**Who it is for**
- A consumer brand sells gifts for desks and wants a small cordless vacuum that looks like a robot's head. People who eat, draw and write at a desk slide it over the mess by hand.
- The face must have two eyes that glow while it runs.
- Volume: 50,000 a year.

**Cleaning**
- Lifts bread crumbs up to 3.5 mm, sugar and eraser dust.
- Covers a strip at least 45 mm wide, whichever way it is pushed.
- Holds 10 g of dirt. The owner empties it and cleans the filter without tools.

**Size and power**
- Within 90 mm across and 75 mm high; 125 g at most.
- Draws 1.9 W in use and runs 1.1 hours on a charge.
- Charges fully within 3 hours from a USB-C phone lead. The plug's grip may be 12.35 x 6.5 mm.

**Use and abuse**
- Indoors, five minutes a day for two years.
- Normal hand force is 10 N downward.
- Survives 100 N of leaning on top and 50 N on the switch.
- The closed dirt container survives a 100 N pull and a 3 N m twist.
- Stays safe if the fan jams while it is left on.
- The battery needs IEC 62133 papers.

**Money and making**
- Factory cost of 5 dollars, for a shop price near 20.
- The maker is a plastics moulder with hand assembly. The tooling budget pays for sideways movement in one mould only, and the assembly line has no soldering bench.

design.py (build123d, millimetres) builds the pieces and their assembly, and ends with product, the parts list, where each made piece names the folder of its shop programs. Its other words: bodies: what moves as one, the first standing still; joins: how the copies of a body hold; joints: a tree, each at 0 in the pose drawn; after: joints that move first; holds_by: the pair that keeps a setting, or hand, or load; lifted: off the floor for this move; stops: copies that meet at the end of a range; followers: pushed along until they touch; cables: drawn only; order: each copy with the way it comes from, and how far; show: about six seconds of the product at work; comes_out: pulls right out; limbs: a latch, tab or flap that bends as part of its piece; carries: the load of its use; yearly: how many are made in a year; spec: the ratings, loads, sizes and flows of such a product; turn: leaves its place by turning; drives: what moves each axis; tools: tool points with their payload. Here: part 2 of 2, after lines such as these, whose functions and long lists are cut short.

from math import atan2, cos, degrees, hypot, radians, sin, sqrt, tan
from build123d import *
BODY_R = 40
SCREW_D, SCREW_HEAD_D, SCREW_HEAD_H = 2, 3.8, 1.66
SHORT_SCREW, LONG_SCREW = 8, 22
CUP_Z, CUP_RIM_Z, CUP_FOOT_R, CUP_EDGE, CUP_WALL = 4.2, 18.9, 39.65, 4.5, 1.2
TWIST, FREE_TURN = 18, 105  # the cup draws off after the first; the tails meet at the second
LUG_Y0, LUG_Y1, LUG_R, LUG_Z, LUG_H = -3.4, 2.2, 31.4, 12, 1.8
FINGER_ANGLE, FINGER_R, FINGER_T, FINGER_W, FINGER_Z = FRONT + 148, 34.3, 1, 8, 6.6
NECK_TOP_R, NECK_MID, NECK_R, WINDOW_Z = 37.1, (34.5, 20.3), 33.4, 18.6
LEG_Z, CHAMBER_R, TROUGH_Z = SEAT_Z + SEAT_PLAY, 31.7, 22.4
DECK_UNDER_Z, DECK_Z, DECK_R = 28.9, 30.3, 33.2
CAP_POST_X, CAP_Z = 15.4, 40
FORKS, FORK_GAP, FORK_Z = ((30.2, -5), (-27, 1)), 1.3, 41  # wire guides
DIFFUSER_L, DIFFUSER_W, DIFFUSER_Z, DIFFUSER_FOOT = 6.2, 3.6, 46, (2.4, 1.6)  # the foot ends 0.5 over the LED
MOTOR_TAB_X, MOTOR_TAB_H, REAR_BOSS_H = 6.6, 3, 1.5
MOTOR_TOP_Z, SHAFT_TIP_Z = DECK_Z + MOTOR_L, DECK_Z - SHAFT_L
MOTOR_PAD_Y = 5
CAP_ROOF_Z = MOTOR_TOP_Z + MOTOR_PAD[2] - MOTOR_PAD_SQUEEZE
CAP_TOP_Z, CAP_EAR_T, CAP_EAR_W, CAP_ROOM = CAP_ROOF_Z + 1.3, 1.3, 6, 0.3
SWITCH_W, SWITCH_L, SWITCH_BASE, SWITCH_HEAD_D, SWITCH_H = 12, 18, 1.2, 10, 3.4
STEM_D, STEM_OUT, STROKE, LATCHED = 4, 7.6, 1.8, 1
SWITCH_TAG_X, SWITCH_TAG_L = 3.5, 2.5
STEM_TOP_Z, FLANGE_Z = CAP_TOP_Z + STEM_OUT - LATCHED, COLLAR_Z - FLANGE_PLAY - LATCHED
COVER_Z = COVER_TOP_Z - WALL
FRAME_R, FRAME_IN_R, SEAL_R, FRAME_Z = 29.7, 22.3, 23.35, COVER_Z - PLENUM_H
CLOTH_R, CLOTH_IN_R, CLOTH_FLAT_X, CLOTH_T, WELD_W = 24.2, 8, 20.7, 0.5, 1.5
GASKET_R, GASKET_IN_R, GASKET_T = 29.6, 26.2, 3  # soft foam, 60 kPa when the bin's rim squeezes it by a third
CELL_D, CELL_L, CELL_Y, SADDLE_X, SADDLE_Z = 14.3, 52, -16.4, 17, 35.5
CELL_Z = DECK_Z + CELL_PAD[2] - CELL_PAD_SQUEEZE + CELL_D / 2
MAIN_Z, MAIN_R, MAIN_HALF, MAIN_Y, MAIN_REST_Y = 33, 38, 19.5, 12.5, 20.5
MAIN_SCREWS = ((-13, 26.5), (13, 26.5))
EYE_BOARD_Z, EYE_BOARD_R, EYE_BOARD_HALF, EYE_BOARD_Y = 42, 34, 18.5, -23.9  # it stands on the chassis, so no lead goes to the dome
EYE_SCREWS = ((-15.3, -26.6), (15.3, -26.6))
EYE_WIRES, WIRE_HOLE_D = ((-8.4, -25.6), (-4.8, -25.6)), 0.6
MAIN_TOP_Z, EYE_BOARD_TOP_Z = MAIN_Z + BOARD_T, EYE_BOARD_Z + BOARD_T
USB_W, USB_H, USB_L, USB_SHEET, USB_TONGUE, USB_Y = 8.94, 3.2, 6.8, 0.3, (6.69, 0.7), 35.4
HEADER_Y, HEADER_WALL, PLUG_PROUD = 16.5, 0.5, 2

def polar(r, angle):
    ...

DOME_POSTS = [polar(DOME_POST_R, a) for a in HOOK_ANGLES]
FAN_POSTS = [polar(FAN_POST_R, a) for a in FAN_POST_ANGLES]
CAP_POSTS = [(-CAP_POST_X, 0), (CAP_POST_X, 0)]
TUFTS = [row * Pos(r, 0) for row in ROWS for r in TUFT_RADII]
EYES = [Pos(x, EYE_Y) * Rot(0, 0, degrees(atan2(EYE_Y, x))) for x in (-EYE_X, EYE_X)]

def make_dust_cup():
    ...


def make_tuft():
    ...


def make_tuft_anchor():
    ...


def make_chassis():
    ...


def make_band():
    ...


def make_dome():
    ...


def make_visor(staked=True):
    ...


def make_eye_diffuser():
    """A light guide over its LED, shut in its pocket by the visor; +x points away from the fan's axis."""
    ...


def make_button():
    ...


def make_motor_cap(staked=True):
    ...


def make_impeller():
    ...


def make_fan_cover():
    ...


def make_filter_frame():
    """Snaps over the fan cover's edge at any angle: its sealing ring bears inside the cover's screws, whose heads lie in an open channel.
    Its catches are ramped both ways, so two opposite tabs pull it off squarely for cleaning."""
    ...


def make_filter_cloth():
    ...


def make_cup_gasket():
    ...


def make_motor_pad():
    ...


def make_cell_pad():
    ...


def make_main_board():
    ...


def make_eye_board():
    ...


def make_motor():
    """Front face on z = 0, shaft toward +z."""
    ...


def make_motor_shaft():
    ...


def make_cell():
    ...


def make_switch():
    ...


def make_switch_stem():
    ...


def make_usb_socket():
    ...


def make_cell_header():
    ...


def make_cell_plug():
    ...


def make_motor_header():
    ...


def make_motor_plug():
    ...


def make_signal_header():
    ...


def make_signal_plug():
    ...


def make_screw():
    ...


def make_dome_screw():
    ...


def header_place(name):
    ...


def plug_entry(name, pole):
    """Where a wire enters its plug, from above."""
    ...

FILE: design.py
if __name__ == "__main__":
    tuft, anchor, diffuser, motor_pad = make_tuft(), make_tuft_anchor(), make_eye_diffuser(), make_motor_pad()
    short_screw, long_screw, upside_down = make_screw(), make_dome_screw(), Rot(180, 0, 0)
    signal_header, signal_plug = make_signal_header(), make_signal_plug()
    assembly = Compound(children=[
        Location() * make_dust_cup(),  # Dust cup-1
        *[place * tuft for place in TUFTS],  # Tuft
        *[place * anchor for place in TUFTS],  # Tuft anchor
        Location() * make_chassis(),  # Chassis-1
        Location() * make_band(),  # Band-1
        Location() * make_dome(),  # Dome-1
        Location() * make_visor(),  # Visor-1
        *[Pos(0, 0, DIFFUSER_Z) * place * diffuser for place in EYES],  # Eye diffuser
        Pos(0, 0, EYE_BOARD_Z) * make_eye_board(),  # Eye board-1
        Location() * make_button(),  # Button-1
        Pos(0, 0, CAP_TOP_Z) * make_switch(),  # Switch-1
        Pos(0, 0, CAP_TOP_Z - LATCHED) * make_switch_stem(),  # Switch stem-1
        Location() * make_motor_cap(),  # Motor cap-1
        *[Pos(0, y, MOTOR_TOP_Z) * motor_pad for y in (-MOTOR_PAD_Y, MOTOR_PAD_Y)],  # Motor pad
        Pos(0, 0, DECK_Z) * upside_down * make_motor(),  # Motor-1
        Pos(0, 0, DECK_Z) * upside_down * make_motor_shaft(),  # Motor shaft-1
        Location() * make_impeller(),  # Impeller-1
        Location() * make_fan_cover(),  # Fan cover-1
        Location() * make_filter_frame(),  # Filter frame-1
        Pos(0, 0, FRAME_Z - CLOTH_T) * make_filter_cloth(),  # Filter cloth-1
        Pos(0, 0, FRAME_Z - GASKET_T) * make_cup_gasket(),  # Cup gasket-1
        Pos(0, CELL_Y, CELL_Z) * make_cell(),  # Cell-1
        Pos(0, CELL_Y, DECK_Z) * make_cell_pad(),  # Cell pad-1
        Pos(0, 0, MAIN_Z) * make_main_board(),  # Main board-1
        Pos(0, USB_Y, MAIN_TOP_Z) * make_usb_socket(),  # USB socket-1
        header_place("cell") * make_cell_header(),  # Cell header-1
        header_place("cell") * make_cell_plug(),  # Cell plug-1
        header_place("motor") * make_motor_header(),  # Motor header-1
        header_place("motor") * make_motor_plug(),  # Motor plug-1
        *[header_place(name) * signal_header for name in ("switch", "eyes")],  # Signal header
        *[header_place(name) * signal_plug for name in ("switch", "eyes")],  # Signal plug
        *[Pos(*at, CAP_Z + CAP_EAR_T) * short_screw for at in CAP_POSTS],  # Screw
        *[Pos(*at, MAIN_TOP_Z) * short_screw for at in MAIN_SCREWS],  # Screw
        *[Pos(*at, EYE_BOARD_TOP_Z) * short_screw for at in EYE_SCREWS],  # Screw
        *[Pos(*at, COVER_Z) * upside_down * short_screw for at in FAN_POSTS],  # Screw
        *[Pos(*at, DECK_UNDER_Z) * upside_down * long_screw for at in DOME_POSTS],  # Dome screw
    ])

WHITE, GREY = "#f4f5f7 plastic", "#d2d5d6 plastic"
MOTOR = "small brushed DC motor 130, 3.7 V, 13000 rpm, knurled shaft"
SWITCH = "flat self-locking push switch 18 x 12, 30 V 1.5 A, 3 N"
BRISTLES = "nylon bristle tuft 2.4 mm, folded round brass anchor wire"
RISE, FALL = [0, 0, 1], [0, 0, -1]
POWER_WIRE, SIGNAL_WIRE = 1.1, 0.8  # 26 and 30 AWG
CUP_DROP = 25  # the cup is drawn off this far to be emptied


def copies(*names, count=1):
    return [f"{name}-{k + 1}" for name in names for k in range(count)]


def moulded(folder, material, finish, **more):
    return {"folder": folder, "material": material, "finish": finish, **more}


def wire(d, colour, *way):
    return {"d": d, "finish": f"{colour} plastic", "through": [["head", list(at), list(heading)] for at, heading in way]}


def cell_wire(pole, colour):
    (x, y), z, end = FORKS[0], CELL_Z + (1 - pole) * 1.3, plug_entry("cell", pole)
    return wire(POWER_WIRE, colour, ((CELL_L / 2, CELL_Y, z), (1, 0, 0)), ((x, CELL_Y + x - CELL_L / 2, z), (0, 1, 0)), ((x, y + 1.5, z), (0, 1, 0)),
                ((22, 4 + pole, z + 6 - pole / 2), (-1, 0.4, 0.6)), ((end[0] + 2.5, HEADER_Y - 6, end[2] + 7 - pole), (-0.7, 1, 0)), (end, FALL))


def motor_wire(pole, colour):
    side, end = 2 * pole - 1, plug_entry("motor", pole)
    x, z = side * MOTOR_TAB_X, (MOTOR_TOP_Z + CAP_ROOF_Z) / 2
    return wire(POWER_WIRE, colour, ((x, 1, z), (0, 1, 0)), ((x, 9.5, z), (0, 1, 0)), ((0.7 * x + 0.3 * end[0], 14.5, z - 4.5), (-0.4 * side, 0.3, -1)), (end, FALL))


def switch_wire(pole, colour):
    x, end = (2 * pole - 1) * SWITCH_TAG_X, plug_entry("switch", pole)
    return wire(SIGNAL_WIRE, colour, ((x, SWITCH_L / 2 + SWITCH_TAG_L, CAP_TOP_Z + SWITCH_BASE / 2), (0, 1, 0)),
                ((x - 3, HEADER_Y + 1.5, CAP_TOP_Z - 4), (-0.5, 0.1, -1)), (end, FALL))


def eye_wire(pole, colour):
    """From the board's underside into the trough round the deck, well under the dome's lip, and back through the fork."""
    (x, y), start, end = FORKS[1], EYE_WIRES[pole], plug_entry("eyes", pole)
    z = DECK_Z + 3.5 - 1.3 * pole
    trough = [((*polar(DECK_R + 2.5, bearing), z), (*polar(1, bearing - 90), 0)) for bearing in (240, 220, 205)]
    return wire(SIGNAL_WIRE, colour, ((*start, EYE_BOARD_Z), FALL), ((start[0] - 2.5, start[1] - 4, z + 1.5), (-0.8, -0.7, -0.5)), *trough,
                ((x, y - 2, z + 1.5), (0, 1, 0)), ((x, y + 1.5, z + 1.5), (0, 1, 0)),
                ((-19.5 + 1.5 * pole, 9 - pole, end[2] + 4), (0.6, 0.6, 0.6)), (end, FALL))


TUFT_COPIES = copies("Tuft", "Tuft anchor", count=len(TUFTS))
FINGER_X, FINGER_Y = polar(FINGER_R - FINGER_T / 2, FINGER_ANGLE)

product = {
    "name": "Desk vacuum with a robot's face",
    "yearly": 50000,
    "pieces": {
        "Dust cup": moulded("dust_cup", "ABS", WHITE),
        "Chassis": moulded("chassis", "ABS", GREY),
        "Band": moulded("band", "ABS", WHITE),
        "Dome": moulded("dome", "ABS", WHITE),
        "Visor": moulded("visor", "PC", "#25222d plastic", set=True),
        "Eye diffuser": moulded("eye_diffuser", "PC", "#0a5cff plastic"),
        "Button": moulded("button", "ABS", WHITE),
        "Motor cap": moulded("motor_cap", "ABS", GREY, set=True),
        "Impeller": moulded("impeller", "ABS", "black plastic"),
        "Fan cover": moulded("fan_cover", "ABS", GREY),
        "Filter frame": moulded("filter_frame", "ABS", "#34363a plastic"),
        "Filter cloth": {"folder": "filter_cloth", "material": "fabric", "finish": "white fabric"},
        "Cup gasket": {"folder": "cup_gasket", "material": "foam", "finish": "black foam"},
        "Motor pad": {"folder": "motor_pad", "material": "foam", "finish": "black foam"},
        "Cell pad": {"folder": "cell_pad", "material": "foam", "finish": "black foam"},
        "Main board": {"folder": "main_board", "material": "FR4", "finish": "green"},
        "Eye board": {"folder": "eye_board", "material": "FR4", "finish": "green"},
        "Tuft": {"bought": BRISTLES, "material": "nylon", "finish": "#17171b plastic", "grams": 0.03},
        "Tuft anchor": {"bought": BRISTLES, "material": "brass", "finish": "brass", "grams": 0.008},
        "Motor": {"bought": MOTOR, "material": "steel", "finish": "zinc steel", "grams": 16.6},
        "Motor shaft": {"bought": MOTOR, "material": "steel", "finish": "steel", "grams": 0.27},
        "Switch": {"bought": SWITCH, "material": "pa66", "finish": "black plastic", "grams": 1},
        "Switch stem": {"bought": SWITCH, "material": "pom", "finish": "white plastic", "grams": 0.1},
        "Cell": {"bought": "lithium-ion cell 14500, 3.7 V 600 mAh, with 2.5 A protection board, NTC thermistor and leads", "material": "cell in a steel can", "finish": "#2f7fd0 plastic", "grams": 17},
        "USB socket": {"bought": "USB-C socket, 6 pins, 5 V 3 A", "material": "stainless steel", "finish": "steel", "grams": 0.6},
        "Cell header": {"bought": "JST PH header B3B-PH-K, 2 A", "material": "pa66", "finish": "white plastic", "grams": 0.2},
        "Cell plug": {"bought": "JST PH plug PHR-3, 2 A", "material": "pa66", "finish": "white plastic", "grams": 0.2},
        "Motor header": {"bought": "JST PH header B2B-PH-K, 2 A", "material": "pa66", "finish": "white plastic", "grams": 0.15},
        "Motor plug": {"bought": "JST PH plug PHR-2, 2 A", "material": "pa66", "finish": "white plastic", "grams": 0.15},
        "Signal header": {"bought": "JST ZH header B2B-ZR, 1 A", "material": "pa66", "finish": "white plastic", "grams": 0.08},
        "Signal plug": {"bought": "JST ZH plug ZHR-2, 1 A", "material": "pa66", "finish": "white plastic", "grams": 0.06},
        "Screw": {"bought": f"TAPPING {SCREW_D}x{SHORT_SCREW}"},
        "Dome screw": {"bought": f"TAPPING {SCREW_D}x{LONG_SCREW}"},
    },
    "bodies": {
        "head": ["Chassis-1"],
        "cup": ["Dust cup-1", *TUFT_COPIES],
        "fan": ["Motor shaft-1", "Impeller-1"],
        "button": ["Switch stem-1", "Button-1"],
    },
    "joins": [
        *[[anchor, "Dust cup-1", "press"] for anchor in copies("Tuft anchor", count=len(TUFTS))],  # driven in like a staple
        ["Impeller-1", "Motor shaft-1", "press"],  # on the knurl
        ["Button-1", "Switch stem-1", "press"],
        ["Visor-1", "Dome-1", "stake"],
        ["Motor cap-1", "Switch-1", "stake"],
        ["Filter frame-1", "Fan cover-1", "snap"],
        ["Filter cloth-1", "Filter frame-1", "weld"],  # ultrasonic, all round
        ["Cup gasket-1", "Filter frame-1", "glue"],
        ["Motor pad-1", "Motor-1", "glue"],
        ["Motor pad-2", "Motor-1", "glue"],
        ["Cell pad-1", "Chassis-1", "glue"],
        *[[name, "Main board-1", "solder"] for name in ("USB socket-1", "Cell header-1", "Motor header-1", "Signal header-1", "Signal header-2")],
        # The plugs hold by their contacts' springs and a detent, and pull out by hand
        ["Cell plug-1", "Cell header-1", "press"],
        ["Motor plug-1", "Motor header-1", "press"],
        ["Signal plug-1", "Signal header-1", "press"],
        ["Signal plug-2", "Signal header-2", "press"],
    ],
    "joints": [
        {"name": "bayonet", "type": "turn-slide", "on": "head", "moves": "cup", "at": [0, 0, LUG_Z], "axis": FALL, "range": {"turn": [0, FREE_TURN], "slide": [0, CUP_DROP]},
         "after": {"bayonet.turn": TWIST}, "comes_out": True, "lifted": True, "holds_by": ["Chassis-1", "Dust cup-1"]},  # the detent
        {"name": "fan", "type": "hinge", "on": "head", "moves": "fan", "at": [0, 0, DECK_Z], "axis": RISE},
        {"name": "button", "type": "slide", "on": "head", "moves": "button", "at": [0, 0, STEM_TOP_Z], "axis": FALL, "range": [-LATCHED, STROKE - LATCHED],
         "holds_by": ["Switch-1", "Switch stem-1"]},
    ],
    "limbs": [{"name": "detent", "of": "Chassis-1", "box": [[FINGER_X - 4.2, FINGER_Y - 3.2, LEG_Z], [FINGER_X + 4.2, FINGER_Y + 3.2, WINDOW_Z - 0.1]],
               "at": [FINGER_X, FINGER_Y, WINDOW_Z], "axis": [*polar(1, FINGER_ANGLE + 90), 0], "range": [0, 4]}],
    "followers": [{"joint": "detent", "between": ["Chassis-1", "Dust cup-1"], "toward": -1}],
    "stops": [
        {"joint": "button", "at": -LATCHED, "between": ["Switch stem-1", "Switch-1"]},
        {"joint": "button", "at": STROKE - LATCHED, "between": ["Switch stem-1", "Switch-1"]},
        {"joint": "bayonet.turn", "at": 0, "between": ["Dust cup-1", "Chassis-1"]},
        {"joint": "bayonet.turn", "at": FREE_TURN, "between": ["Dust cup-1", "Chassis-1"]},
    ],
    "tools": [{"on": "Dust cup-1", "at": [0, 0, CUP_Z], "payload_kg": 0.01}],  # the inlet; the bin takes 14 ml of crumbs to the inlet's lip, and 24 ml in all
    # The fan takes 0.7 mN m and 0.5 A at 9600 rpm, and draws 1.4 l/s at 230 Pa, 7 m/s in the inlet. The peak is what cell, shunt and wires allow.
    "drives": [{"joint": "fan", "by": ["Motor-1", "Motor shaft-1"], "rated": 0.0007, "peak": 0.0029, "speed": 9600 * 6, "brake": False}],
    # Rails: USB 5 V 0.3 A, socket to the TP4056 charger; cell 3.7 V, 0.5 A running and 1.5 A at start, behind its protection.
    # A 2 A fuse guards the wiring. U2 watches the motor's shunt: over 0.8 A for about a second (a blocked fan draws 1.25 to 1.5), it latches Q1 off.
    # Cell: plus, minus and thermistor to BT1 (PH, 2 A). Motor: J3 (PH, 2 A), switched by Q1 (5 A), with a flyback diode and 100 nF.
    # Switch: J4; it feeds Q1's gate and the eyes, so it stops both. Eyes: J5 to the eye board, 2 x 4 mA.
    "cables": [
        cell_wire(0, "red"), cell_wire(1, "black"), cell_wire(2, "yellow"),
        motor_wire(0, "red"), motor_wire(1, "blue"),
        switch_wire(0, "white"), switch_wire(1, "white"),
        eye_wire(0, "red"), eye_wire(1, "black"),
    ],
    "order": [
        {"put": ["Chassis-1"]},
        {"put": ["Band-1"], "from": RISE, "travel": 45},
        {"group": "board", "steps": [
            {"put": ["Main board-1"]},
            {"put": ["USB socket-1", "Cell header-1", "Motor header-1", "Signal header-1", "Signal header-2"], "from": RISE, "travel": 10}]},
        {"put": ["@board"], "path": [[0, -2.6, 0], [0, 0, 40]]},
        {"put": ["Screw-3", "Screw-4"], "from": RISE, "travel": 40},
        # Motor, switch, cell and eye board come with their leads and plugs on; nothing is soldered in the housing
        {"put": ["Motor-1", "Motor shaft-1"], "from": RISE, "travel": 30},
        {"put": ["Motor pad-1", "Motor pad-2"], "from": RISE, "travel": 10},
        {"put": ["Motor cap-1"], "from": RISE, "travel": 25},
        {"put": ["Screw-1", "Screw-2"], "from": RISE, "travel": 35},
        {"put": ["Impeller-1"], "from": FALL, "travel": 25},  # pressed home, with an anvil on the shaft's rear end through the cap's roof
        {"put": ["Switch-1", "Switch stem-1"], "from": RISE, "travel": 10},
        {"put": ["Button-1"], "from": RISE, "travel": 10},
        {"put": ["Cell pad-1"], "from": RISE, "travel": 40},
        {"put": ["Cell-1"], "from": RISE, "travel": 40},
        {"put": ["Eye board-1"], "from": RISE, "travel": 30},
        {"put": ["Screw-5", "Screw-6"], "from": RISE, "travel": 35},
        {"put": ["Motor plug-1", "Signal plug-1", "Signal plug-2"], "from": RISE, "travel": 35},
        {"put": ["Cell plug-1"], "from": RISE, "travel": 35},
        {"group": "face", "steps": [
            {"put": ["Dome-1"]},
            {"put": ["Eye diffuser-1", "Eye diffuser-2"], "from": RISE, "travel": 25},
            {"put": ["Visor-1"], "from": RISE, "travel": 30}]},
        {"put": ["@face"], "from": RISE, "travel": 30},
        {"put": ["Dome screw-1", "Dome screw-2", "Dome screw-3"], "from": FALL, "travel": 40},
        {"put": ["Fan cover-1"], "from": FALL, "travel": 20},
        {"put": ["Screw-7", "Screw-8", "Screw-9"], "from": FALL, "travel": 25},
        {"group": "filter", "steps": [
            {"put": ["Filter frame-1"]},
            {"put": ["Filter cloth-1"], "from": FALL, "travel": 10},
            {"put": ["Cup gasket-1"], "from": FALL, "travel": 10}]},
        {"put": ["@filter"], "from": FALL, "travel": 20},
        {"group": "brush", "steps": [
            {"put": ["Dust cup-1"]},
            {"put": TUFT_COPIES, "from": FALL, "travel": 10}]},
        {"put": ["@brush"], "turn": {"at": [0, 0, LUG_Z], "axis": FALL, "angle": TWIST}, "from": FALL, "travel": 15},
    ],
    "show": [
        {"move": {"button": -LATCHED}, "seconds": 0.4},
        {"move": {"button": STROKE - LATCHED}, "seconds": 0.4},
        {"move": {"button": 0}, "light": True, "seconds": 0.3},
        {"move": {"fan": 3600}, "seconds": 2.4, "steady": True},
        {"move": {"button": STROKE - LATCHED}, "seconds": 0.3},
        {"move": {"button": -LATCHED}, "light": False, "seconds": 0.3},
        {"move": {"bayonet.turn": TWIST}, "seconds": 0.5},
        {"move": {"bayonet.slide": CUP_DROP}, "seconds": 0.8},
        {"move": {"bayonet.slide": 0}, "seconds": 0.6},
        {"move": {"bayonet.turn": 0}, "seconds": 0.4},
    ],
    "carries": [{"on": ["Dome-1"], "newtons": 10}],  # the hand that slides it
    "spec": {
        "size": [2 * BODY_R, 2 * BODY_R, 66],
        "grams": 110,
        "volts": 3.7, "watts": 1.9, "run_hours": 1.1,
        "loads": [  # a hand's full force: leaning on it, on the button, pulling the locked cup, and twisting it against its stop
            {"on": "Dome-1", "newtons": 100, "way": FALL},
            {"on": "Button-1", "newtons": 50, "way": FALL},
            {"on": "Dust cup-1", "newtons": 100, "way": FALL},
            {"joint": "bayonet.turn", "newton_metres": 3}],
        "flows": [
            {"of": "air", "bar": 0.0023, "in": [0, 0, CUP_Z + 1], "out": [0, 2 * CLOTH_IN_R, FRAME_Z - 2]},
            {"of": "air", "bar": 0.0023, "in": [0, 2 * CLOTH_IN_R, COVER_Z - 1], "out": [BODY_R - 3, 0, CUP_RIM_Z + 1]}],
    },
}
